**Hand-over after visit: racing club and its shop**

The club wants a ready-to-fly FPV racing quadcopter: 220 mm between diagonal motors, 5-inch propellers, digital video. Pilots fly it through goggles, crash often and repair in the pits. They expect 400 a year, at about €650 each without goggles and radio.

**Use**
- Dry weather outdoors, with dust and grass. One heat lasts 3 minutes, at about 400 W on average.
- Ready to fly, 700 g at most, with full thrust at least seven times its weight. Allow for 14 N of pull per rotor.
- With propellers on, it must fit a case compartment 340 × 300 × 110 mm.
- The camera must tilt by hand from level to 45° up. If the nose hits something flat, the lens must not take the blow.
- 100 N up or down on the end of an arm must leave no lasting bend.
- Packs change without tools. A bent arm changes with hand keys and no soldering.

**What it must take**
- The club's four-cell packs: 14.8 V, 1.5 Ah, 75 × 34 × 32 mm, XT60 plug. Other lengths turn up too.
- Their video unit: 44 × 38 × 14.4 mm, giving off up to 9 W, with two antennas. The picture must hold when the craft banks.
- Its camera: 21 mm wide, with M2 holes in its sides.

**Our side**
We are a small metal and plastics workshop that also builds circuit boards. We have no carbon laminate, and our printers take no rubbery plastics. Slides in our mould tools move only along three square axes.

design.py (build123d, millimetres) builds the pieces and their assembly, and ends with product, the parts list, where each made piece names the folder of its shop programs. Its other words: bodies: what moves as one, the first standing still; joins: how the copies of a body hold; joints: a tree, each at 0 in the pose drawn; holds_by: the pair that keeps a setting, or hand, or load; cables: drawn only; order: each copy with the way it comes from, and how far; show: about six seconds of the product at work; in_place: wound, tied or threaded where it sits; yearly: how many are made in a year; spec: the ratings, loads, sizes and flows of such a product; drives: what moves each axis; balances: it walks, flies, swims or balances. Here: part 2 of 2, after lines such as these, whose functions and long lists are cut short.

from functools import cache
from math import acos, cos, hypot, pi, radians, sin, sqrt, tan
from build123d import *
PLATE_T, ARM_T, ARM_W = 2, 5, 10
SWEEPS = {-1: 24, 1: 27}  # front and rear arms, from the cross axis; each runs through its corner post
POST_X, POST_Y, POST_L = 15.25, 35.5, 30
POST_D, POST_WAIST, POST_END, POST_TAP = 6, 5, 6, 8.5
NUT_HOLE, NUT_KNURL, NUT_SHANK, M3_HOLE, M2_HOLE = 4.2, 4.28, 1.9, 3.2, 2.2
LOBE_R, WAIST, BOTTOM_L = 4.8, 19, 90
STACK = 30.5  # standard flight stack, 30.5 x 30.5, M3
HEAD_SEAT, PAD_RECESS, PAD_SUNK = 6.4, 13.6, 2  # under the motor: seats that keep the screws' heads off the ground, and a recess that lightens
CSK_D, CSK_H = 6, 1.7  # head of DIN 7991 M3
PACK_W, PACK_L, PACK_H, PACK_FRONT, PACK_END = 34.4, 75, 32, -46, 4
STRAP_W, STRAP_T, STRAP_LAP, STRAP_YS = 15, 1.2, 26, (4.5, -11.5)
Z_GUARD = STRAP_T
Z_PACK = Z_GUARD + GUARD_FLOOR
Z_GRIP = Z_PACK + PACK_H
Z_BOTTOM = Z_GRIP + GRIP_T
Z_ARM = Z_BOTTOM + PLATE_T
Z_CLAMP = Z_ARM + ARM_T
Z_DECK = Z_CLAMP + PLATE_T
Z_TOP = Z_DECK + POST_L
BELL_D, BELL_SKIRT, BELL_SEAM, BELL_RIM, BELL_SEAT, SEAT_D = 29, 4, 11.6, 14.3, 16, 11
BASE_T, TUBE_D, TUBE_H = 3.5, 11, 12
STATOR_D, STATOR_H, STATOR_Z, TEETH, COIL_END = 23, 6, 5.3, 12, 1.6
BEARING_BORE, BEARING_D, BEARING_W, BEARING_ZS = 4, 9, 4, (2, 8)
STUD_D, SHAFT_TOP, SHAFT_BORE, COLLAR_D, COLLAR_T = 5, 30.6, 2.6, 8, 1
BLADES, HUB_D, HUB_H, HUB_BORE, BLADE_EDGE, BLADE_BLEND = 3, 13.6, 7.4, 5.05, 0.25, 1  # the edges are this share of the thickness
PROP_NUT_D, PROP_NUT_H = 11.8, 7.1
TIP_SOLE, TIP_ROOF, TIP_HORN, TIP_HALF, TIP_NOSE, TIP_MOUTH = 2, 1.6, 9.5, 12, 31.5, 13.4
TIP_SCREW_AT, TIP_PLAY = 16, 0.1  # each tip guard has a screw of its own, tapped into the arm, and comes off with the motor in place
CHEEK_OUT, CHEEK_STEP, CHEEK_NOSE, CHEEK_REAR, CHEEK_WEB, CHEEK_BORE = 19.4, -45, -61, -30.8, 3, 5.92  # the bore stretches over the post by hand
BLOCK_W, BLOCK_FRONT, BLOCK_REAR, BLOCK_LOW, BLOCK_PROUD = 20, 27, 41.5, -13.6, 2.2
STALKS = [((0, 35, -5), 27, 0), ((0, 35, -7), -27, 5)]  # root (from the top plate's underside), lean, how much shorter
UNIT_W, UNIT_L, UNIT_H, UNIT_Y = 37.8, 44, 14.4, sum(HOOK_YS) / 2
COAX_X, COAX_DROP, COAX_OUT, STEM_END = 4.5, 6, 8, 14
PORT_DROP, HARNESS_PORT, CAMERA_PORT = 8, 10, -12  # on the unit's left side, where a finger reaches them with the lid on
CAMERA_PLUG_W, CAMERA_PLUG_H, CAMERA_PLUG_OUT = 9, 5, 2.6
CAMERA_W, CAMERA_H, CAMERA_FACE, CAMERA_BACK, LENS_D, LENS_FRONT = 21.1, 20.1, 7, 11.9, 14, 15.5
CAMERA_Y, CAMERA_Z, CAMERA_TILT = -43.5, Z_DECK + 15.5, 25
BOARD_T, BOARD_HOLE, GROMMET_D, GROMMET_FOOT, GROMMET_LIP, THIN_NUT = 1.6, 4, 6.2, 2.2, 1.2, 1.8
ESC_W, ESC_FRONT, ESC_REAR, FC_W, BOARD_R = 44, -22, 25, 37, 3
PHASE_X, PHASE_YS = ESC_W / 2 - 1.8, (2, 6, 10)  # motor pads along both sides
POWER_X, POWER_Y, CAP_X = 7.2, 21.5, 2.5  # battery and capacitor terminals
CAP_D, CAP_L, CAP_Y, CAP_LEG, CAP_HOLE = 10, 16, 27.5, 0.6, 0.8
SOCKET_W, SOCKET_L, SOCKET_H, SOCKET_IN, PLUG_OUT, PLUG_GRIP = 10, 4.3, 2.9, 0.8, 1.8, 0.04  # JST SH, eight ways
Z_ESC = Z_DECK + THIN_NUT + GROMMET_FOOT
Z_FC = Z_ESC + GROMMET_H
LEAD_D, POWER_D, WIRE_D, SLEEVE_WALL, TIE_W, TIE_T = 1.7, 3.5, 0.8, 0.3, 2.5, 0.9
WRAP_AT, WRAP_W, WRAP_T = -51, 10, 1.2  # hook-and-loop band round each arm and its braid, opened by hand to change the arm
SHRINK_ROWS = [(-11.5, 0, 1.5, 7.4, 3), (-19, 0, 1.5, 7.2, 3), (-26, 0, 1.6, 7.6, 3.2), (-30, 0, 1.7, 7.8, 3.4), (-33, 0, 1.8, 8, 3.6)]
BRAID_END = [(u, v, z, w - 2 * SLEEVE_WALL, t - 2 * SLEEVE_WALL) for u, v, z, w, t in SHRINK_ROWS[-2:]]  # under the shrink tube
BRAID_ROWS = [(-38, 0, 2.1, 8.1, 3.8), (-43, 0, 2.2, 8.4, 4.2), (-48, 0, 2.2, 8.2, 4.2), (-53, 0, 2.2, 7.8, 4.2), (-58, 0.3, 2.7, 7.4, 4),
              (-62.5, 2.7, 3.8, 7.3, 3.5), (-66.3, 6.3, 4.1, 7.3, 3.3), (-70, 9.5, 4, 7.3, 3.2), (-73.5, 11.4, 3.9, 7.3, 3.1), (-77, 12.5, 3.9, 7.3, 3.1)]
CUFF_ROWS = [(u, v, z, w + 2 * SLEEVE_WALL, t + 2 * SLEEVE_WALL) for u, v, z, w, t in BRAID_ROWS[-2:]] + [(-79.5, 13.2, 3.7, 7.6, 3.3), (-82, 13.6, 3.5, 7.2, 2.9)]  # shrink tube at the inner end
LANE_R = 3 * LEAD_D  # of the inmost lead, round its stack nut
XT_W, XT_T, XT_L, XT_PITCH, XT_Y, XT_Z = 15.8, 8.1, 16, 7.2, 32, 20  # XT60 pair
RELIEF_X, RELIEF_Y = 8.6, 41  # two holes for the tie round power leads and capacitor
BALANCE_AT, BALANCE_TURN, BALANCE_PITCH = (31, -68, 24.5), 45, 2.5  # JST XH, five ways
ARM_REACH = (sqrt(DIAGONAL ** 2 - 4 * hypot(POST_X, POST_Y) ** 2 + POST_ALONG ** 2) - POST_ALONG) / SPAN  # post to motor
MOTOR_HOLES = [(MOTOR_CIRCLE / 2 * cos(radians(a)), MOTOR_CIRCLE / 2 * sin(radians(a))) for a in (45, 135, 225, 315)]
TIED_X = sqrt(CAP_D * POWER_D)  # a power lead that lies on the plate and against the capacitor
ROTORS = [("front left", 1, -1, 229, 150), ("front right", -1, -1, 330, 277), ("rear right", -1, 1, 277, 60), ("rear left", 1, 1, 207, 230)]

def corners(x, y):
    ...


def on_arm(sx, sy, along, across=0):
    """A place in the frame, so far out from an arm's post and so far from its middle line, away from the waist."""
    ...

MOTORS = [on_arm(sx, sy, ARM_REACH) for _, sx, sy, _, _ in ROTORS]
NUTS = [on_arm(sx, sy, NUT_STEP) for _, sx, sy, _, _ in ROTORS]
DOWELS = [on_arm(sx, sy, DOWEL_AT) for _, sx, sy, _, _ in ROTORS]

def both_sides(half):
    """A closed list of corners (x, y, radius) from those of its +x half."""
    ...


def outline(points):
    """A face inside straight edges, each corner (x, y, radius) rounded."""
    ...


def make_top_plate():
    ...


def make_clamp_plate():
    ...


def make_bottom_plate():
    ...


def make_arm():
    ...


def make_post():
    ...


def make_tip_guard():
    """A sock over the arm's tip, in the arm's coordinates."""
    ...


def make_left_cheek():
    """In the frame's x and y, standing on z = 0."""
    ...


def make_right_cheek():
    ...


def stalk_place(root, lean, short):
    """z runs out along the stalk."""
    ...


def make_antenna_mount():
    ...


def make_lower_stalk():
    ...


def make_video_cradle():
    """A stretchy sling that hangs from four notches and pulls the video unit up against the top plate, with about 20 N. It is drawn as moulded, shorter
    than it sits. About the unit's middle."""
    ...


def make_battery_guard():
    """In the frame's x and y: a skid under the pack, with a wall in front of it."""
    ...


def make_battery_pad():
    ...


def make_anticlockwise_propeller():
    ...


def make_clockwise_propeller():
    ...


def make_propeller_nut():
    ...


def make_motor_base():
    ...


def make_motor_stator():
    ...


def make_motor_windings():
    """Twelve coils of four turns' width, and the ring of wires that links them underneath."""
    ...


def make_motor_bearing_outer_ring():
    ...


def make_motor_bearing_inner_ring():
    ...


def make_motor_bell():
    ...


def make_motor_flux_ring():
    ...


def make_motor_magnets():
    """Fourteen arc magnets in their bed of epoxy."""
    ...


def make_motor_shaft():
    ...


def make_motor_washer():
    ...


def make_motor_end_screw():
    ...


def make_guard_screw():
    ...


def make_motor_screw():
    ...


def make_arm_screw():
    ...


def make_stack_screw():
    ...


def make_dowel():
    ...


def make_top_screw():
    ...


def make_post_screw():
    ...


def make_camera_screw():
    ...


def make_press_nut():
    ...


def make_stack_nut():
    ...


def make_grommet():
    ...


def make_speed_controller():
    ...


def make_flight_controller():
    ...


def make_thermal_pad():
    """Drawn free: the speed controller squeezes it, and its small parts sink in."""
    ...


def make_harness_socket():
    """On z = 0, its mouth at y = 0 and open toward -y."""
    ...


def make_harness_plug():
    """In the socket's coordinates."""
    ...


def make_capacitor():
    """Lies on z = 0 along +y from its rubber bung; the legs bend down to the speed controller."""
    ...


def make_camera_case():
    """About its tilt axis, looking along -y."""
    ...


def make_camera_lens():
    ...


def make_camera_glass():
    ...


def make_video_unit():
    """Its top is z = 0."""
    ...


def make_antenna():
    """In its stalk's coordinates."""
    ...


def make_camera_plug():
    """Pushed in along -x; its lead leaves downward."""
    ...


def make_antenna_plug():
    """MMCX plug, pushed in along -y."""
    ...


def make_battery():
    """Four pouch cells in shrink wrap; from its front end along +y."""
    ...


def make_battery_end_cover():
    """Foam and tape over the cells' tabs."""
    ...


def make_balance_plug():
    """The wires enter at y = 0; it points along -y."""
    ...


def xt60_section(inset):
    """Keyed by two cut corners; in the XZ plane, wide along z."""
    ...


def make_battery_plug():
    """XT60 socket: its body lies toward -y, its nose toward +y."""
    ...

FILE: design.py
def make_power_plug():
    """XT60 plug, in the socket's coordinates."""
    with BuildPart() as plug:
        extrude(xt60_section(0), -XT_L)
        extrude(xt60_section(0.8), -7, mode=Mode.SUBTRACT)
        with Locations(Plane.XZ.offset(-4.5)):
            with GridLocations(0, XT_PITCH, 1, 2):
                Cylinder(1.75, 7)
    return plug.part


def make_strap():
    """Closed round guard, pack and bottom plate, with its hook-and-loop lap on the right."""
    def loop(out, r):
        return outline(both_sides([(PACK_W / 2 + out, Z_GUARD - out, r), (PACK_W / 2 + out, Z_GRIP - 6, 20), (WAIST + out, Z_BOTTOM - 0.3, r), (WAIST + out, Z_ARM + out, r)]))
    with BuildPart() as strap:
        with BuildSketch(Plane.XZ):
            add(loop(STRAP_T, STRAP_T))
            add(loop(0, 0), mode=Mode.SUBTRACT)
            with Locations((-PACK_W / 2 - STRAP_T, 1.5 + STRAP_LAP / 2)):
                RectangleRounded(2 * STRAP_T - 0.2, STRAP_LAP, 0.9)
        extrude(amount=STRAP_W / 2, both=True)
    return strap.part


def sleeve(rows, hand):
    """A flattened tube in the arm's coordinates, z = 0 on top of the arm; hand is the side of the waist."""
    def sections(inset):
        out = []
        for k, (u, v, z, w, t) in enumerate(rows):
            a, b = rows[max(k - 1, 0)], rows[min(k + 1, len(rows) - 1)]
            along = Vector(a[0] - b[0], hand * (a[1] - b[1]), 0) if v else Vector(1, 0, 0)
            plane = Plane((u, hand * v, z), x_dir=Vector(0, 0, 1).cross(along), z_dir=along)
            out.append(Face(Wire([Edge.make_ellipse(w / 2 - inset, t / 2 - inset, plane)])))
        return out
    outer, inner = sections(0), sections(SLEEVE_WALL)
    with BuildPart() as tube:
        loft(outer)
        loft(inner, mode=Mode.SUBTRACT)
    return tube.part


def make_shrink_tube():
    return sleeve(SHRINK_ROWS, 1)


def make_left_hand_braid():
    return sleeve(BRAID_END + BRAID_ROWS, 1)


def make_right_hand_braid():
    return sleeve(BRAID_END + BRAID_ROWS, -1)


def make_left_hand_cuff():
    return sleeve(CUFF_ROWS, 1)


def make_right_hand_cuff():
    return sleeve(CUFF_ROWS, -1)


def make_arm_band():
    """Wound twice round arm and braid, in the XZ plane; z = 0 on top of the arm. Its end lies underneath, away from the propeller."""
    def loop(out):
        return outline(both_sides([(3.3 + out * 0.8, 5.2 + out, 1.8 + out), (ARM_W / 2 + out, 0.2, out), (ARM_W / 2 + out, -ARM_T - out, out)]))
    with BuildPart() as band:
        with BuildSketch(Plane.XZ):
            add(loop(2 * WRAP_T))
            add(loop(0), mode=Mode.SUBTRACT)
        extrude(amount=WRAP_W / 2, both=True)
    return band.part


def make_lead_tie():
    """Through the clamp plate and over both power leads and the capacitor, in the XZ plane; z = 0 on top of the plate."""
    can, lead = CAP_D / 2, POWER_D / 2
    slope = 2 * acos((can - lead) / (can + lead)) - pi / 2  # of the run from lead to capacitor, from upright

    def loop(out):
        x = TIED_X + lead + out
        return outline(both_sides([(0, can + (can + out) / sin(slope), can + out), (x, lead + (lead + out) * tan(slope / 2), lead + out), (x, -PLATE_T - out, out)]))
    with BuildPart() as tie:
        with BuildSketch(Plane.XZ):
            add(loop(TIE_T))
            add(loop(0), mode=Mode.SUBTRACT)
        extrude(amount=TIE_W / 2, both=True)
        with BuildSketch(Plane.XZ):
            with Locations((7.4, 6.2)):
                RectangleRounded(3.4, 4.4, 0.7, rotation=32)
        extrude(amount=2.3, both=True)
    return tie.part


# ---------------------------------------------------------------- places

def arm_place(sx, sy):
    return Location((*on_arm(sx, sy, ARM_REACH), Z_CLAMP), (0, 0, sy * (SWEEPS[sy] if sx > 0 else 180 - SWEEPS[sy])))


FLIP = Location((0, 0, 0), (180, 0, 0))
ARMS = [arm_place(sx, sy) for _, sx, sy, _, _ in ROTORS]
HANDS = [-sx * sy for _, sx, sy, _, _ in ROTORS]  # 1: the waist lies to the arm's left, and its rotor turns clockwise
BELLS = [Location((*at, Z_CLAMP), (0, 0, rotor[4])) for at, rotor in zip(MOTORS, ROTORS)]
PROPS = [Location((*at, Z_CLAMP + BELL_SEAT), (0, 0, rotor[3])) for at, rotor in zip(MOTORS, ROTORS)]
CAMERA = Location((0, CAMERA_Y, CAMERA_Z), (-CAMERA_TILT, 0, 0))
ANTENNAS = [Location((0, 0, Z_TOP)) * stalk_place(*s) for s in STALKS]
SOCKETS = [Location((0, ESC_FRONT + SOCKET_IN, Z_ESC + BOARD_T)), Location((0, SOCKET_IN - FC_W / 2, Z_FC + BOARD_T)), Location((0, FC_W / 2 - SOCKET_IN, Z_FC + BOARD_T), (0, 0, 180))]
UNIT_SOCKET = Location((UNIT_W / 2, UNIT_Y + HARNESS_PORT, Z_TOP - PORT_DROP - SOCKET_H / 2), (0, 0, 90))
CAMERA_SOCKET = Location((UNIT_W / 2, UNIT_Y + CAMERA_PORT, Z_TOP - PORT_DROP))
XT60 = Location((PACK_W / 2 + XT_T / 2, XT_Y, XT_Z), (0, 180, 0))  # plus, the square side, is on top
BALANCE = Location(BALANCE_AT, (0, 0, BALANCE_TURN))

if __name__ == "__main__":
    arm, post, guard, grommet, band, strap = make_arm(), make_post(), make_tip_guard(), make_grommet(), make_arm_band(), make_strap()
    guard_screw, motor_screw, arm_screw, stack_screw = make_guard_screw(), make_motor_screw(), make_arm_screw(), make_stack_screw()
    top_screw, press_nut, stack_nut, dowel = make_top_screw(), make_press_nut(), make_stack_nut(), make_dowel()
    base, stator, windings, bell, flux_ring = make_motor_base(), make_motor_stator(), make_motor_windings(), make_motor_bell(), make_motor_flux_ring()
    magnets, shaft, washer, end_screw = make_motor_magnets(), make_motor_shaft(), make_motor_washer(), make_motor_end_screw()
    outer_ring, inner_ring, prop_nut = make_motor_bearing_outer_ring(), make_motor_bearing_inner_ring(), make_propeller_nut()
    clockwise, anticlockwise = make_clockwise_propeller(), make_anticlockwise_propeller()
    shrink, left_braid, right_braid = make_shrink_tube(), make_left_hand_braid(), make_right_hand_braid()
    socket, plug, antenna, antenna_plug, camera_screw = make_harness_socket(), make_harness_plug(), make_antenna(), make_antenna_plug(), make_camera_screw()
    post_screw, left_cuff, right_cuff, stack = make_post_screw(), make_left_hand_cuff(), make_right_hand_cuff(), corners(STACK / 2, STACK / 2)
    assembly = Compound(children=[
        Pos(0, 0, Z_CLAMP) * make_clamp_plate(),  # Clamp plate-1
        Pos(0, 0, Z_BOTTOM) * make_bottom_plate(),  # Bottom plate-1
        Pos(0, 0, Z_TOP) * make_top_plate(),  # Top plate-1
        *[p * Pos(0, 0, -ARM_T) * arm for p in ARMS],  # Arm
        *[Pos(x, y, Z_DECK) * post for x, y in corners(POST_X, POST_Y)],  # Post
        *[Pos(x, y, Z_DECK) * press_nut for x, y in NUTS],  # Press nut
        *[Pos(x, y, Z_BOTTOM) * FLIP * arm_screw for x, y in NUTS],  # Arm screw, nylon patch
        *[Pos(x, y, Z_BOTTOM) * dowel for x, y in DOWELS],  # Dowel
        *[Pos(x, y, Z_BOTTOM) * FLIP * post_screw for x, y in corners(POST_X, POST_Y)],  # Post screw, nylon patch
        *[Pos(x, y, Z_TOP + PLATE_T) * top_screw for x, y in corners(POST_X, POST_Y)],  # Top screw, nylon patch
        *[p * Pos(0, 0, -ARM_T) * guard for p in ARMS],  # Tip guard
        *[p * Pos(TIP_SCREW_AT, 0, -ARM_T - TIP_SOLE) * FLIP * guard_screw for p in ARMS],  # Guard screw, nylon patch
        *[p * Pos(x, y, PAD_SUNK - ARM_T) * FLIP * motor_screw for p in ARMS for x, y in MOTOR_HOLES],  # Motor screw, nylon patch
        *[p * base for p in ARMS],  # Motor base
        *[p * stator for p in ARMS],  # Motor stator
        *[p * windings for p in ARMS],  # Motor windings
        *[p * Pos(0, 0, z) * outer_ring for p in ARMS for z in BEARING_ZS],  # Motor bearing outer ring
        *[p * Pos(0, 0, z) * inner_ring for p in BELLS for z in BEARING_ZS],  # Motor bearing inner ring
        *[p * bell for p in BELLS],  # Motor bell
        *[p * flux_ring for p in BELLS],  # Motor flux ring
        *[p * magnets for p in BELLS],  # Motor magnets
        *[p * shaft for p in BELLS],  # Motor shaft
        *[p * Pos(0, 0, BEARING_ZS[0]) * washer for p in BELLS],  # Motor washer
        *[p * Pos(0, 0, BEARING_ZS[0] - 0.5) * FLIP * end_screw for p in BELLS],  # Motor end screw
        *[p * clockwise for p, hand in zip(PROPS, HANDS) if hand > 0],  # Clockwise propeller
        *[p * anticlockwise for p, hand in zip(PROPS, HANDS) if hand < 0],  # Anticlockwise propeller
        *[p * Pos(0, 0, HUB_H) * prop_nut for p in PROPS],  # Propeller nut
        *[p * shrink for p in ARMS],  # Shrink tube
        *[p * left_braid for p, hand in zip(ARMS, HANDS) if hand > 0],  # Left-hand braid
        *[p * right_braid for p, hand in zip(ARMS, HANDS) if hand < 0],  # Right-hand braid
        *[p * left_cuff for p, hand in zip(ARMS, HANDS) if hand > 0],  # Left-hand cuff
        *[p * right_cuff for p, hand in zip(ARMS, HANDS) if hand < 0],  # Right-hand cuff
        *[p * Location((WRAP_AT, 0, 0), (0, 0, 90)) * band for p in ARMS],  # Arm band
        *[Pos(x, y, Z_CLAMP) * FLIP * stack_screw for x, y in stack],  # Stack screw
        *[Pos(x, y, z) * stack_nut for z in (Z_DECK, Z_FC + BOARD_T + GROMMET_LIP) for x, y in stack],  # Stack nut, thread lock
        *[Pos(x, y, z - GROMMET_FOOT) * grommet for z in (Z_ESC, Z_FC) for x, y in stack],  # Grommet
        Pos(0, 0, Z_DECK) * make_thermal_pad(),  # Thermal pad-1
        Pos(0, 0, Z_ESC) * make_speed_controller(),  # Speed controller-1
        Pos(0, 0, Z_FC) * make_flight_controller(),  # Flight controller-1
        *[p * socket for p in SOCKETS],  # Harness socket
        *[p * plug for p in (*SOCKETS, UNIT_SOCKET)],  # Harness plug
        Pos(0, CAP_Y, Z_DECK) * make_capacitor(),  # Capacitor-1
        Pos(0, RELIEF_Y, Z_DECK) * make_lead_tie(),  # Lead tie-1
        Pos(0, 0, Z_DECK) * make_left_cheek(),  # Left cheek-1
        Pos(0, 0, Z_DECK) * make_right_cheek(),  # Right cheek-1
        CAMERA * make_camera_case(),  # Camera case-1
        CAMERA * make_camera_lens(),  # Camera lens-1
        CAMERA * make_camera_glass(),  # Camera glass-1
        *[CAMERA * Location((s * (CAMERA_W / 2 + CHEEK_WEB), 0, 0), (0, 90 * s, 0)) * camera_screw for s in (1, -1)],  # Camera screw, nylon patch
        Pos(0, UNIT_Y, Z_TOP) * make_video_unit(),  # Video unit-1
        CAMERA_SOCKET * make_camera_plug(),  # Camera plug-1
        Pos(0, UNIT_Y, Z_TOP) * make_video_cradle(),  # Video cradle-1
        Pos(0, 0, Z_TOP) * make_antenna_mount(),  # Antenna mount-1
        ANTENNAS[1] * make_lower_stalk(),  # Lower stalk-1
        *[p * antenna for p in ANTENNAS],  # Antenna
        *[Pos(s * COAX_X, UNIT_Y + UNIT_L / 2, Z_TOP - COAX_DROP) * antenna_plug for s in (1, -1)],  # Antenna plug
        Pos(0, 0, Z_GRIP) * make_battery_pad(),  # Battery pad-1
        Pos(0, PACK_FRONT, Z_PACK) * make_battery(),  # Battery-1
        Pos(0, PACK_FRONT, Z_PACK) * make_battery_end_cover(),  # Battery end cover-1
        BALANCE * make_balance_plug(),  # Balance plug-1
        XT60 * make_battery_plug(),  # Battery plug-1
        XT60 * make_power_plug(),  # Power plug-1
        Pos(0, 0, Z_GUARD) * make_battery_guard(),  # Battery guard-1
        *[Pos(0, y, 0) * strap for y in STRAP_YS],  # Battery strap
    ])

MOTOR = "brushless outrunner motor 2306, 2450 KV, 14.8 V, 40 A, shaft M5, sensorless"
CAMERA_UNIT = "digital FPV camera 21 x 20 x 27, 1080p, 150 deg"
PACK = "lithium polymer battery 4S 14.8 V 1.5 Ah 120C, with XT60 and balance lead"
PROPELLER = "three-blade racing propeller 5.1 x 5 inch, bore 5, balanced"
ALLOY, DARK, RED = "aluminium 7075-T6", "#38393c anodised", "#e3202e plastic"


def made(folder, material, finish):
    return {"folder": folder, "material": material, "finish": finish}


def bought(name, material, finish, grams, **more):
    return {"bought": name, "material": material, "finish": finish, "grams": grams, **more}


def thread(male, d, pitch, start, end):
    return {"male": male, "d": d, "pitch": pitch, "from": list(start), "to": list(end)}


def copies(name, count):
    return [f"{name}-{k + 1}" for k in range(count)]


PIECES = {
    "Clamp plate": made("clamp_plate", ALLOY, DARK),
    "Bottom plate": made("bottom_plate", ALLOY, DARK),
    "Top plate": made("top_plate", ALLOY, DARK),
    "Arm": {**made("arm", ALLOY, "#2a2a2c anodised"), "threads": [thread(False, 3, 0.5, (TIP_SCREW_AT, 0, 0), (TIP_SCREW_AT, 0, ARM_T))]},
    "Post": {**made("post", ALLOY, "#6e6252 anodised"),
             "threads": [thread(False, 3, 0.5, (0, 0, 0), (0, 0, POST_TAP)), thread(False, 3, 0.5, (0, 0, POST_L), (0, 0, POST_L - POST_TAP))]},
    "Tip guard": made("tip_guard", "TPU", RED),
    "Left cheek": made("left_cheek", "TPU", RED),
    "Right cheek": made("right_cheek", "TPU", RED),
    "Video cradle": made("video_cradle", "TPU", RED),
    "Antenna mount": made("antenna_mount", "TPU", RED),
    "Lower stalk": made("lower_stalk", "TPU", RED),
    "Battery guard": made("battery_guard", "TPU", RED),
    "Battery pad": made("battery_pad", "rubber CR", "black rubber"),  # such pads are mostly silicone, which this shop's adhesives don't hold
    "Speed controller": made("speed_controller", "FR4", "black plastic"),
    "Flight controller": made("flight_controller", "FR4", "black plastic"),
    "Clockwise propeller": bought(f"{PROPELLER}, clockwise", "PC", "clear", 4.2),
    "Anticlockwise propeller": bought(f"{PROPELLER}, anticlockwise", "PC", "clear", 4.2),
    "Dowel": {"bought": "ISO2338 2.5x6", "finish": "stainless steel"},
    "Press nut": bought("knurled press nut M3 for 2 mm plate, 6.3 x 3.4, hole 4.2", "stainless steel 303", "stainless steel", 0.4, threads=[thread(False, 3, 0.5, (0, 0, 1.5), (0, 0, -NUT_SHANK))]),
    # The name of a screw or nut says how it is locked; "bought" gives only its standard
    "Arm screw, nylon patch": {"bought": "ISO7380 M3x10", "finish": "stainless steel"},
    "Motor screw, nylon patch": {"bought": "ISO7380 M3x6", "finish": "stainless steel"},
    "Guard screw, nylon patch": {"bought": "ISO7380 M3x6", "finish": "stainless steel"},
    "Stack screw": {"bought": "ISO7380 M3x16", "finish": "stainless steel"},
    "Camera screw, nylon patch": {"bought": "ISO4762 M2x6", "finish": "blackened steel"},
    "Stack nut, thread lock": bought("thin hexagon nut DIN 439 M3, 1.8 thick", ALLOY, "#d8402a anodised", 0.1, threads=[thread(False, 3, 0.5, (0, 0, 0), (0, 0, THIN_NUT))]),  # only the boards hang on them
    "Top screw, nylon patch": bought("countersunk socket screw DIN 7991 M3x8, A2", "stainless steel 304", "stainless steel", 0.5, threads=[thread(True, 3, 0.5, (0, 0, -CSK_H), (0, 0, -8))]),
    "Post screw, nylon patch": bought("countersunk socket screw DIN 7991 M3x16, A2", "stainless steel 304", "stainless steel", 0.9, threads=[thread(True, 3, 0.5, (0, 0, -CSK_H), (0, 0, -16))]),
    "Propeller nut": bought("flanged nylon-insert lock nut M5, DIN 6926", "steel", "zinc steel", 2, threads=[thread(False, 5, 0.8, (0, 0, 0), (0, 0, PROP_NUT_H - 0.3))]),
    "Grommet": bought("silicone damping grommet M3, for a 4 mm hole in a 1.6 mm board", "silicone", "#3a3a3c rubber", 0.1),
    "Thermal pad": bought("thermal gap pad 22 x 15 x 4.5, silicone-free, 6 W/mK, insulating, adhesive on one side", "rubber", "#8d93a0 rubber", 4),
    "Motor base": bought(MOTOR, "aluminium 7075", "black anodised", 3.8, threads=[thread(False, 3, 0.5, (x, y, 0), (x, y, BASE_T)) for x, y in MOTOR_HOLES]),
    "Motor stator": bought(MOTOR, "electrical steel", "#4f7f3c paint", 7),
    "Motor windings": bought(MOTOR, "copper", "copper", 6),
    "Motor bearing outer ring": bought(MOTOR, "bearing steel", "steel", 0.7),
    "Motor bearing inner ring": bought(MOTOR, "bearing steel", "steel", 0.3),
    "Motor bell": bought(MOTOR, "aluminium 7075", "#74777c anodised", 2.8),
    "Motor flux ring": bought(MOTOR, "steel", "#9a9ca1 paint", 5),
    "Motor magnets": bought(MOTOR, "neodymium", "nickel", 5.4),
    "Motor shaft": bought(MOTOR, "titanium", "stainless steel", 1.4, threads=[thread(True, 5, 0.8, (0, 0, BELL_SEAT + 5), (0, 0, SHAFT_TOP))]),
    "Motor washer": bought(MOTOR, "brass", "brass", 0.1),
    "Motor end screw": bought(MOTOR, "steel", "stainless steel", 0.3),
    "Shrink tube": bought("heat-shrink tube 6 mm, polyolefin", "polyolefin", "#333336 rubber", 0.2, flexible=True),
    "Left-hand braid": bought("braided sleeve 6 mm, PET", "fabric", "#222224 fabric", 0.3, flexible=True),
    "Right-hand braid": bought("braided sleeve 6 mm, PET", "fabric", "#222224 fabric", 0.3, flexible=True),
    "Left-hand cuff": bought("heat-shrink tube 6 mm, polyolefin", "polyolefin", "#333336 rubber", 0.1, flexible=True),
    "Right-hand cuff": bought("heat-shrink tube 6 mm, polyolefin", "polyolefin", "#333336 rubber", 0.1, flexible=True),
    "Arm band": bought("back-to-back hook-and-loop tape 10 x 90", "fabric", "#e02a34 fabric", 1, flexible=True),
    "Lead tie": bought("cable tie 2.5 x 100, nylon, 80 N", "pa66", "black plastic", 0.2, flexible=True),
    "Harness socket": bought("JST SH socket SM08B-SRSS-TB, 8 ways, 1 A", "PA6", "#efeadc plastic", 0.2),
    "Harness plug": bought("JST SH plug SHR-08V-S, 8 ways, keyed", "PA6", "white plastic", 0.1),
    "Capacitor": bought("electrolytic capacitor 470 uF 35 V low ESR, 10 x 16", "aluminium", "black plastic", 2.2),
    "Camera case": bought(CAMERA_UNIT, "aluminium", "#b9b7b4 anodised", 5.7,
                          threads=[thread(False, 2, 0.4, (s * CAMERA_W / 2, 0, 0), (s * (CAMERA_W / 2 - 4), 0, 0)) for s in (1, -1)]),
    "Camera lens": bought(CAMERA_UNIT, "aluminium", "#161618 plastic", 2.2),
    "Camera glass": bought(CAMERA_UNIT, "glass", "#2c3140 paint", 0.3),
    "Video unit": bought("digital video transmitter and control receiver 5.8 GHz, 7.4 to 17.6 V, 9 W, 44 x 38 x 14", "aluminium", "#dcdde0 paint", 37),
    "Antenna": bought("antenna 5.8 GHz, 2.5 dBi, circularly polarised", "ABS", "#46474a plastic", 3),
    "Camera plug": bought("micro-coaxial camera plug, 20 ways, keyed, side entry", "PA6", "black plastic", 0.2),
    "Antenna plug": bought("MMCX straight plug, 11 long", "brass", "gold", 0.5),
    "Battery": bought(PACK, "lithium polymer", "#e9e9e9 plastic", 166),
    "Battery end cover": bought(PACK, "PVC", "#1c1c1e plastic", 2),
    "Balance plug": bought(PACK, "PA6", "#f1efe6 plastic", 0.6),  # both plugs hang on the pack's leads, and aren't fast to it
    "Battery plug": bought(PACK, "PA6", "yellow plastic", 3.5),
    "Power plug": bought("XT60 plug, 60 A, keyed", "PA6", "yellow plastic", 3.5),
    "Battery strap": bought("hook-and-loop battery strap 15 x 180", "fabric", "#e02a34 fabric", 3, flexible=True),
}


def cable(d, finish, points, start=None, end=None, first="frame"):
    """Through the points, each with the direction from the one before to the next."""
    spots = [Vector(p) for p in points]
    ways = [((p - a).normalized() + (b - p).normalized()) for a, p, b in zip(spots, spots[1:], spots[2:])]
    ways = [Vector(start) if start else spots[1] - spots[0], *ways, Vector(end) if end else spots[-1] - spots[-2]]
    return {"d": d, "finish": finish, "through": [["frame" if k else first, [round(v, 2) for v in p], [round(v, 3) for v in way.normalized()]] for k, (p, way) in enumerate(zip(spots, ways))]}


def at(place, *point):
    return (place * Pos(*point)).position


def way(place, *direction):
    return at(place, *direction) - place.position


def motor_lead(k, lane):
    """From the windings through the sleeves, round the inside of a stack nut, out under the board and over its edge to a pad.
    It lies on the plate, 0.8 clear of the board's parts, and can be drawn out and threaded in with the board in place."""
    (_, sx, sy, _, _), hand, side = ROTORS[k], HANDS[k], lane * (LEAD_D + 0.05)
    rows, points = SHRINK_ROWS + BRAID_ROWS + CUFF_ROWS[-2:], [at(ARMS[k], -8.7, hand * side, 2.8)]
    for n, (u, v, z, _, _) in enumerate(rows):
        a, b = rows[max(n - 1, 0)], rows[min(n + 1, len(rows) - 1)]
        across = Vector(b[1] - a[1], a[0] - b[0]).normalized() * side
        points.append(at(ARMS[k], u + across.X, hand * (v + across.Y), z))
    r, low, high, pad = LANE_R + LEAD_D + 0.05 - side, Z_DECK + LEAD_D / 2 + 0.05, Z_ESC + BOARD_T + LEAD_D / 2, PHASE_YS[1 + lane]
    quarter = [(STACK / 2 + r * cos(radians(a)), STACK / 2 + r * sin(radians(a)), low) for a in (115, 155, 195, 235)]
    bend = (high - low) / 2  # fine-stranded silicone wire takes this tight loop
    turn = [(ESC_W / 2 + 0.3 + bend * sin(radians(t)), pad, low + bend - bend * cos(radians(t))) for t in (0, 45, 90, 135, 180)]
    loop = [(STACK / 2 + 2, pad + 0.6 - 0.6 * lane, low), *turn, (PHASE_X, pad, high)]
    return cable(LEAD_D, "black rubber", points + [(sx * x, sy * y, z) for x, y, z in quarter + loop])


def power_lead(s, finish):
    """From its pad down under the tie, then in half a turn to the plug."""
    high, low = Z_ESC + BOARD_T + POWER_D / 2, Z_DECK + POWER_D / 2
    a, b = Vector(s * TIED_X, BOTTOM_L / 2, low), at(XT60, 0, XT_L, -s * XT_PITCH / 2)
    turn = [(a + b) / 2 + (a - b) / 2 * cos(radians(t)) + Vector(0, (a - b).length / 2 * sin(radians(t)), 0) for t in (30, 60, 90, 120, 150)]
    return cable(POWER_D, finish, [(s * POWER_X, POWER_Y, high), (s * POWER_X, ESC_REAR, high), (s * (POWER_X - 0.2), 32, (high + low) / 2), (s * TIED_X, RELIEF_Y - 1.5, low), a, *turn, b],
                 (0, 1, 0), (0, -1, 0))


def pack_lead(s, finish):
    """Round the pack's front corner, and back along its side with half a twist."""
    z = 28.2 - 2.6 * s
    return cable(POWER_D, finish, [(7, PACK_FRONT, z), (14.5, PACK_FRONT - 3 - s, z), (21, PACK_FRONT + 1.5, z), (22.6, -34, z - 0.5), (23.2 + 2.1 * s, -10, 24.5), at(XT60, 0, 4 - XT_L, -s * XT_PITCH / 2)],
                 (0.75, -0.65, 0), (0, 1, 0))


def balance_lead(k, finish):
    end = at(BALANCE, (2 - k) * BALANCE_PITCH, 0, 0)
    start = [(-15, PACK_FRONT, 28.6 - 1.4 * k), (-9, PACK_FRONT - 3.4, 28.4 - 1.4 * k), (3, -52.5, 27.6 - 1.3 * k), (14, -56 - 0.9 * k, 27 - 1.1 * k)]
    if k == 4:  # the plus wire comes out beside the plus power lead
        start = [(4, PACK_FRONT, 23.4), (9, -52, 22.2), (15, -59.5, 21.8)]
    return cable(1.3, finish, [*start, (23.5 - 0.9 * k, -61.3 - 1.2 * k, 25.4 - 0.6 * k), end], (0.6, -0.8, 0), way(BALANCE, 0, -1, 0))


def plug_wire(place, x):
    return at(place, x, -PLUG_OUT, SOCKET_H / 2)


def harness(first, middle, last, finishes):
    """Wires from plug to plug, pin for pin. Between the plugs they lie in two layers, along the middle points."""
    line = [plug_wire(first, 0), *map(Vector, middle), plug_wire(last, 0)]
    across, frames = way(first, 1, 0, 0), []
    for a, p, b in zip(line, line[1:], line[2:]):
        along = (b - a).normalized()
        across = (across - along * across.dot(along)).normalized()
        frames.append((p, across, along.cross(across)))
    wires = []
    for k, finish in enumerate(finishes):
        u, v = (k // 2 - (len(finishes) - 2) / 4) * WIRE_D, (k % 2 - 0.5) * WIRE_D
        points = [plug_wire(first, k - 3.5), *[p + x * u + z * v for p, x, z in frames], plug_wire(last, k - 3.5)]
        wires.append(cable(WIRE_D, finish, points, way(first, 0, -1, 0), way(last, 0, 1, 0)))
    return wires


def camera_lead():
    """With a loop behind the left cheek for the camera's tilt, then up the unit's side to its plug."""
    loop = [(2, -29, 55.6), (7, -27, 54.4), (14, -27, 53.8), (21, -26, 54), (24, -21.6, 56.4), (22, -17.6, 60.6)]
    return cable(1.6, "black rubber", [at(CAMERA, 0, CAMERA_BACK, 0), *loop, at(CAMERA_SOCKET, CAMERA_PLUG_OUT / 2, 0, -CAMERA_PLUG_H / 2)], way(CAMERA, 0, 1, 0), (0, 0, 1), "camera")


def coax(k):
    """With one spare turn, 28 long, in the block's hollow: the unit is plugged in before it is laid on the plate."""
    s, z = 1 - 2 * k, Z_TOP - COAX_DROP
    turn = [(s * COAX_X * cos(radians(t)), BLOCK_FRONT + COAX_X + COAX_X * sin(radians(t)), z + s * (0.5 + t / 200)) for t in range(0, 361, 60)]
    return cable(1.4, "black rubber", [(s * COAX_X, UNIT_Y + UNIT_L / 2 + COAX_OUT, z), *turn, at(ANTENNAS[k], 0, 0, STALKS[k][2] + 5), at(ANTENNAS[k], 0, 0, STEM_END)],
                 (0, 1, 0), way(ANTENNAS[k], 0, 0, 1))


def put(names, side=(0, 0, 1), travel=20):
    return {"put": names if isinstance(names, list) else [names], "from": [round(v, 4) for v in side], "travel": travel}


def motor_parts(k, moving):
    single = ("bell", "flux ring", "magnets", "shaft", "washer", "end screw") if moving else ("base", "stator", "windings")
    return [f"Motor {n}-{k + 1}" for n in single] + [f"Motor bearing {'inner' if moving else 'outer'} ring-{2 * k + n}" for n in (1, 2)]


BELOW = (0, 0, -1)
PROPELLERS = [f"{'Clockwise' if hand > 0 else 'Anticlockwise'} propeller-{k // 2 + 1}" for k, hand in enumerate(HANDS)]
BRAIDS = [f"{'Left' if hand > 0 else 'Right'}-hand braid-{k // 2 + 1}" for k, hand in enumerate(HANDS)]
CUFFS = [braid.replace("braid", "cuff") for braid in BRAIDS]
STACK_LOOP = [(-3.4, -26.6, 53.8), (-7.5, -27.4, 53), (-12, -26.6, 53.6), (-14.4, -25, 56.4), (-12, -24, 59), (-7.5, -24, 59.2), (-3.4, -23.2, 59.1)]  # 35 long: the upper board lifts off its screws
UNIT_LOOP = [(2, 23.5, 59.2), (8, 25.5, 59.4), (15, 24.5, 59.4), (21, 20, 59.6), (23.4, 13.5, 60.4), (25, 8.4, 62.6), (24.8, 6, 66.4)]  # 50 long, round the cradle's corner
CAMERA_PARTS, PACK_PARTS = ["Camera case-1", "Camera lens-1", "Camera glass-1"], ["Battery-1", "Battery end cover-1", "Balance plug-1", "Battery plug-1"]
SPINS = [f"{name} rotor" for name, *_ in ROTORS]
WHITE, BLACK, PLUS = "white rubber", "black rubber", "red rubber"

product = {
    "name": "FPV racing quadcopter, 220 mm",
    "yearly": 400,
    "pieces": PIECES,
    "bodies": {"frame": ["Clamp plate-1"], "camera": CAMERA_PARTS + copies("Camera screw, nylon patch", 2),
               **{name: [*motor_parts(k, True), PROPELLERS[k], f"Propeller nut-{k + 1}"] for k, name in enumerate(SPINS)}},
    "joins": [*[[nut, "Clamp plate-1", "press"] for nut in copies("Press nut", 4)],
              *[[dowel, "Bottom plate-1", "press"] for dowel in copies("Dowel", 4)],
              # The red parts stretch over what they hold, and go on and off by hand
              ["Left cheek-1", "Post-1", "press"], ["Right cheek-1", "Post-2", "press"],
              *[["Antenna mount-1", other, "press"] for other in ("Post-3", "Post-4", "Antenna-1")], ["Lower stalk-1", "Antenna mount-1", "snap"], ["Lower stalk-1", "Antenna-2", "press"],
              ["Video cradle-1", "Top plate-1", "snap"],  # its four tabs are buttoned into the notches
              *[[f"Grommet-{k + 1}", "Flight controller-1" if k > 3 else "Speed controller-1", "snap"] for k in range(8)],  # buttoned into the holes
              ["Harness socket-1", "Speed controller-1", "solder"], ["Capacitor-1", "Speed controller-1", "solder"],
              ["Harness socket-2", "Flight controller-1", "solder"], ["Harness socket-3", "Flight controller-1", "solder"],
              # Plugs hold by their own springs and detents, and come out by hand
              *[[f"Harness plug-{k}", f"Harness socket-{k}", "press"] for k in (1, 2, 3)],
              *[[plug, "Video unit-1", "press"] for plug in ("Harness plug-4", "Camera plug-1", *copies("Antenna plug", 2))], ["Power plug-1", "Battery plug-1", "press"],
              ["Battery pad-1", "Bottom plate-1", "glue"], ["Thermal pad-1", "Clamp plate-1", "glue"], ["Battery end cover-1", "Battery-1", "glue"],  # adhesive backing and tape
              *[[f"Arm band-{k + 1}", other, "tie"] for k in range(4) for other in (f"Arm-{k + 1}", BRAIDS[k])],
              *[[tube, BRAIDS[k], "crimp"] for k in range(4) for tube in (f"Shrink tube-{k + 1}", CUFFS[k])],  # shrunk on with hot air
              ["Lead tie-1", "Clamp plate-1", "tie"], ["Lead tie-1", "Capacitor-1", "tie"],
              # The straps close by hook and loop, and are opened for each change of battery
              *[[strap, other, "tie"] for strap in copies("Battery strap", 2) for other in ("Bottom plate-1", "Battery-1", "Battery guard-1")]],
    "joints": [*[{"name": name, "type": "hinge", "on": "frame", "moves": name, "at": [*MOTORS[k], Z_CLAMP + STATOR_Z], "axis": [0, 0, -HANDS[k]]} for k, name in enumerate(SPINS)],
               # The camera goes from 35 degrees down to 50 up; pilots fly with 0 to 50
               {"name": "camera tilt", "type": "hinge", "on": "frame", "moves": "camera", "at": [0, CAMERA_Y, CAMERA_Z], "axis": [-1, 0, 0], "range": [-60, 25],
                "holds_by": ["Camera screw, nylon patch-1", "Left cheek-1"]}],  # the right screw and cheek hold it alike
    # Peak torque is that of 40 A. It turns the propeller at about 24,000 rpm in still air, for 12 N; the full speed is reached in fast flight
    "drives": [{"joint": name, "by": [f"Motor stator-{k + 1}", f"Motor magnets-{k + 1}"], "rated": 0.1, "peak": 0.15, "speed": 180000} for k, name in enumerate(SPINS)],
    "balances": True,  # it flies
    # Rails. Battery: 14.8 V (16.8 full), 180 A at most; 30 A mean, 64 A at rated torque (the pack is empty in 85 s), 160 A for seconds.
    #   Through the XT60 (60 A lasting, 180 A in bursts) and 14 AWG leads to the speed controller and its capacitor. A comparator in each channel limits the total to 200 A.
    #   Each motor: its own bridge of six 1 milliohm transistors and a thermistor, by three 20 AWG leads; 26 A rated, 40 A peak.
    #   The rotor's angle is read on the same leads: three comparators find where each phase's back EMF crosses a star point.
    #   3.3 V, 0.6 A, on the speed controller: the four motor controllers and the current amplifier.
    #   The eight-way harness takes battery voltage (1 A), ground, the current signal, telemetry and four throttle lines to the flight controller.
    # 10 V, 1 A through the plug, from the flight controller: the video unit (9 W), by the six-wire harness with a serial port and the control link. The unit feeds camera and antennas.
    # 5 V, 2 A, and from it 3.3 V, 0.3 A, on the flight controller: processor, gyro, barometer, log memory.
    # There is no stop button, fuse or protection board: the radio disarms the motors, the flight controller warns of a low battery, and the XT60 isolates it.
    # The speed controller (13 W at rated torque) and the video unit shed their heat into the frame's plates and arms, and into the air that passes through the open cage.
    "cables": [*[motor_lead(k, lane) for k in range(4) for lane in (-1, 0, 1)],
               power_lead(1, PLUS), power_lead(-1, BLACK), pack_lead(1, PLUS), pack_lead(-1, BLACK),
               *[balance_lead(k, finish) for k, finish in enumerate((BLACK, WHITE, WHITE, WHITE, PLUS))],
               *harness(SOCKETS[0], STACK_LOOP, SOCKETS[1], (PLUS, BLACK, *[WHITE] * 6)),
               *harness(SOCKETS[2], UNIT_LOOP, UNIT_SOCKET, (PLUS, BLACK, WHITE, WHITE, BLACK, WHITE)),
               coax(0), coax(1), camera_lead()],

    "order": [{"group": "speed controller", "steps": [put("Speed controller-1"), put("Harness socket-1"), put("Capacitor-1"), put(copies("Grommet", 4))]},
              {"group": "flight controller", "steps": [put("Flight controller-1"), put(["Harness socket-2", "Harness socket-3"]), put(copies("Grommet", 8)[4:])]},
              {"group": "camera", "steps": [put(CAMERA_PARTS), put("Left cheek-1", (1, 0, 0)), put("Right cheek-1", (-1, 0, 0)),
                                            put("Camera screw, nylon patch-1", (1, 0, 0)), put("Camera screw, nylon patch-2", (-1, 0, 0))]},
              # The antennas come with their leads and plugs, which are threaded through the stalks first
              {"group": "antennas", "steps": [put("Antenna mount-1"), put("Lower stalk-1", way(ANTENNAS[1], 0, 0, 1), 10), *[put(f"Antenna-{k + 1}", way(ANTENNAS[k], 0, 0, 1), 30) for k in (0, 1)]]},
              {"group": "video unit", "steps": [put("Video unit-1"), put(copies("Antenna plug", 2), (0, 1, 0), 10)]},  # plugged in hand, on the leads' spare turns
              {"group": "lid", "steps": [put("Top plate-1"), put("@antennas", (0, 1, 0)), put("@video unit", (0, -1, 0), 12),
                                         {"put": ["Video cradle-1"], "in_place": "opened"}]},  # its necks are stretched outward and let into the notches
              {"group": "deck", "steps": [put("Clamp plate-1"), put(copies("Press nut", 4)), put(copies("Stack screw", 4), BELOW), put(copies("Stack nut, thread lock", 4))]},
              # The bottom plate lies on the bench with its dowels and post screws standing up; each arm drops over one of each
              put("Bottom plate-1"), put(copies("Dowel", 4)), put(copies("Post screw, nylon patch", 4), BELOW), *[put(arm) for arm in copies("Arm", 4)],
              put("@deck"), put(copies("Post", 4)), put(copies("Arm screw, nylon patch", 4), BELOW),
              *[put(motor_parts(k, False) + motor_parts(k, True)) for k in range(4)], put(copies("Motor screw, nylon patch", 16), BELOW),
              *[put(f"Tip guard-{k + 1}", way(ARMS[k], 1, 0, 0), 25) for k in range(4)], put(copies("Guard screw, nylon patch", 4), BELOW),
              {"put": BRAIDS, "in_place": "threaded"}, {"put": copies("Shrink tube", 4) + CUFFS, "in_place": "threaded"}, {"put": copies("Arm band", 4), "in_place": "wound"},
              put("Thermal pad-1"), put("@speed controller", travel=35), {"put": ["Lead tie-1"], "in_place": "tied"},  # motor and power leads are soldered on between these two
              put("@flight controller", travel=30), put(copies("Stack nut, thread lock", 8)[4:]),
              put(["Harness plug-1", "Harness plug-2"], (0, -1, 0), 5), put("Harness plug-3", (0, 1, 0), 5), put("@camera", travel=35),
              # No lead ties the lid down: harness and camera are plugged in from the left once it is on, and pulled before it comes off
              put("@lid", travel=35), put(copies("Top screw, nylon patch", 4)), put(["Harness plug-4", "Camera plug-1"], (1, 0, 0), 5),
              put("Battery pad-1", BELOW), put(PACK_PARTS, BELOW), put("Battery guard-1", BELOW, 25), {"put": copies("Battery strap", 2), "in_place": "wound"},
              # Here the pack is plugged in to check which way each motor turns, on bare shafts, and unplugged again
              put(PROPELLERS), put(copies("Propeller nut", 4)), put("Power plug-1", (0, 1, 0))],
    "show": [{"move": {"camera tilt": -25}, "seconds": 0.7}, {"move": {"camera tilt": 20}, "seconds": 1},
             {"move": {name: 360 for name in SPINS}, "seconds": 1.3}, {"move": {name: 3600 for name in SPINS}, "seconds": 3, "steady": True}],
    "spec": {"grams": 530,
             "volts": 14.8, "watts": 400, "run_hours": 0.05, "use": "outdoor", "rpm": 30000,
             "loads": [{"on": f"Motor base-{k + 1}", "newtons": 14, "way": [0, 0, 1]} for k in range(4)]},  # the most thrust of a rotor of this class
}
